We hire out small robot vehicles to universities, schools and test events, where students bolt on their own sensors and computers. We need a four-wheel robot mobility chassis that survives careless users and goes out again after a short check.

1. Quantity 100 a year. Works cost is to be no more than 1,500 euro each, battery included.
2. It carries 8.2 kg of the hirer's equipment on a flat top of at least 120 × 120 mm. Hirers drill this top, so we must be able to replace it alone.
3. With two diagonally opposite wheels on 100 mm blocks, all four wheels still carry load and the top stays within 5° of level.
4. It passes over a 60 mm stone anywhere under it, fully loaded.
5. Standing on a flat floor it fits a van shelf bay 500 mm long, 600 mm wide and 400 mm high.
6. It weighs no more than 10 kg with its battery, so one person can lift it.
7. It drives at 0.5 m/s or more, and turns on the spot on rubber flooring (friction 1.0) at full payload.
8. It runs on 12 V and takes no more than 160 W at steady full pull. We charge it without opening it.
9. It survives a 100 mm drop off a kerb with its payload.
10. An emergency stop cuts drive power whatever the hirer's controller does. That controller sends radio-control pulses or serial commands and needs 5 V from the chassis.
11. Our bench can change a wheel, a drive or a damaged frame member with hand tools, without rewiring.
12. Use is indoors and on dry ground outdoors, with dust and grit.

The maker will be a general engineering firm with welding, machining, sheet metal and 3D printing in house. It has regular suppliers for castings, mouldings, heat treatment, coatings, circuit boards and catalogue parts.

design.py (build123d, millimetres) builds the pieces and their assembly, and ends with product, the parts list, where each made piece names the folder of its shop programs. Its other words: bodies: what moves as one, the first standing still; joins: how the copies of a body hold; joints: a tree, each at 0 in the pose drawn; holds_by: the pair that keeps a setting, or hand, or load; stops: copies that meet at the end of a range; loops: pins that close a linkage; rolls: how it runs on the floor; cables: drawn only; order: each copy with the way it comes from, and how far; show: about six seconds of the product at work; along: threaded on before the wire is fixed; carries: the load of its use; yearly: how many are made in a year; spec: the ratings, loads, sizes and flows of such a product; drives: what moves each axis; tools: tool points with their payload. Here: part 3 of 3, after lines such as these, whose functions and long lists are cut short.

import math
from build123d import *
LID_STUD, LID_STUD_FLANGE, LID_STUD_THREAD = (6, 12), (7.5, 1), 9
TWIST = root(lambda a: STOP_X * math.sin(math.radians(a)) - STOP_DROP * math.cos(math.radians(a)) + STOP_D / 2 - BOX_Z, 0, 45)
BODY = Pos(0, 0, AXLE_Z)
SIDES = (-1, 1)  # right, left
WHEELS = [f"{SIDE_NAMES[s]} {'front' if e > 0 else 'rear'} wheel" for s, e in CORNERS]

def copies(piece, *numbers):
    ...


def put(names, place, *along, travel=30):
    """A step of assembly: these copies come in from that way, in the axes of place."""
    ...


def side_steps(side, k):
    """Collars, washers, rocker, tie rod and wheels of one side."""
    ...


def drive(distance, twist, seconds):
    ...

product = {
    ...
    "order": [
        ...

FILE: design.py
        {"group": "mast head", "steps": [
            {"put": ["Mast barrel-1"]},
            put("Mast neck-1", BODY, 0, 0, -1),
            put("Barrel screw-1", BODY, 0, 0, -1, travel=35),
            put(["Bearing outer ring-1", "Bearing inner ring-1"], BODY, -1, 0, 0),
            put("Bearing spacer-1", BODY, 1, 0, 0, travel=70),
            put(["Bearing outer ring-2", "Bearing inner ring-2"], BODY, 1, 0, 0),
            put("Pivot shaft-1", BODY, -1, 0, 0, travel=110),
            *[put(name, BODY, -1, 0, 0) for name in ("Differential plate-1", "Pivot washer-1", "Pivot nut-1")],
            *[put(name, BODY, 1, 0, 0, travel=40) for name in ("Pivot washer-2", "Pivot nut-2")],
        ]},
        put("@mast head", BODY, 0, 0, 1),
        put("Mast screw-2", BODY, 0, 1, 0),
        *[step for k, s in enumerate(SIDES, 1) for step in side_steps(s, k)],
        put(copies("Cable clip", 1, 2), BODY, 0, 0, -1),
        put(copies("Clip screw", 1, 2), BODY, 0, 0, -1),
        put(copies("Cable plug", 1, 2, 3, 4), BODY, -1, 0, 0),
        # Battery and lid go in last, and come out again with the rest of the chassis whole.
        put("Battery-1", BODY, 0, 0, 1, travel=80),
        put(copies("Battery strap", 1, 2), BODY, 0, 0, 1, travel=80),
        put(copies("Strap screw", 1, 2, 3, 4), BODY, 0, 0, 1, travel=90),
        put("Power plug-1", BODY, 0, 0, 1, travel=70),
        {"group": "lid", "steps": [{"put": ["Lid-1"]}, put(copies("Weld stud", 1, 2, 3, 4), BODY, 0, 0, -1)]},
        {"put": ["@lid"], "path": [[0, 0, LID_STUD[1] + 4], [110, 0, 0]]},
        put(copies("Lid screw", 1, 2, 3, 4), BODY, 0, 0, -1, travel=80),
    ],
    "show": [drive(150, 0, 1.5), drive(400, -2 * TWIST, 2.25), drive(650, 0, 2.25)],
    "spec": {
        "grams": 8250,
        "volts": 12,
        "watts": 160,
        "loads": [{"joint": WHEELS[0], "newton_metres": 3.5}, {"joint": "right rocker", "newton_metres": 25}],  # peak drive; a rocker on its stop, at 2 g with full payload on two wheels
    },
}
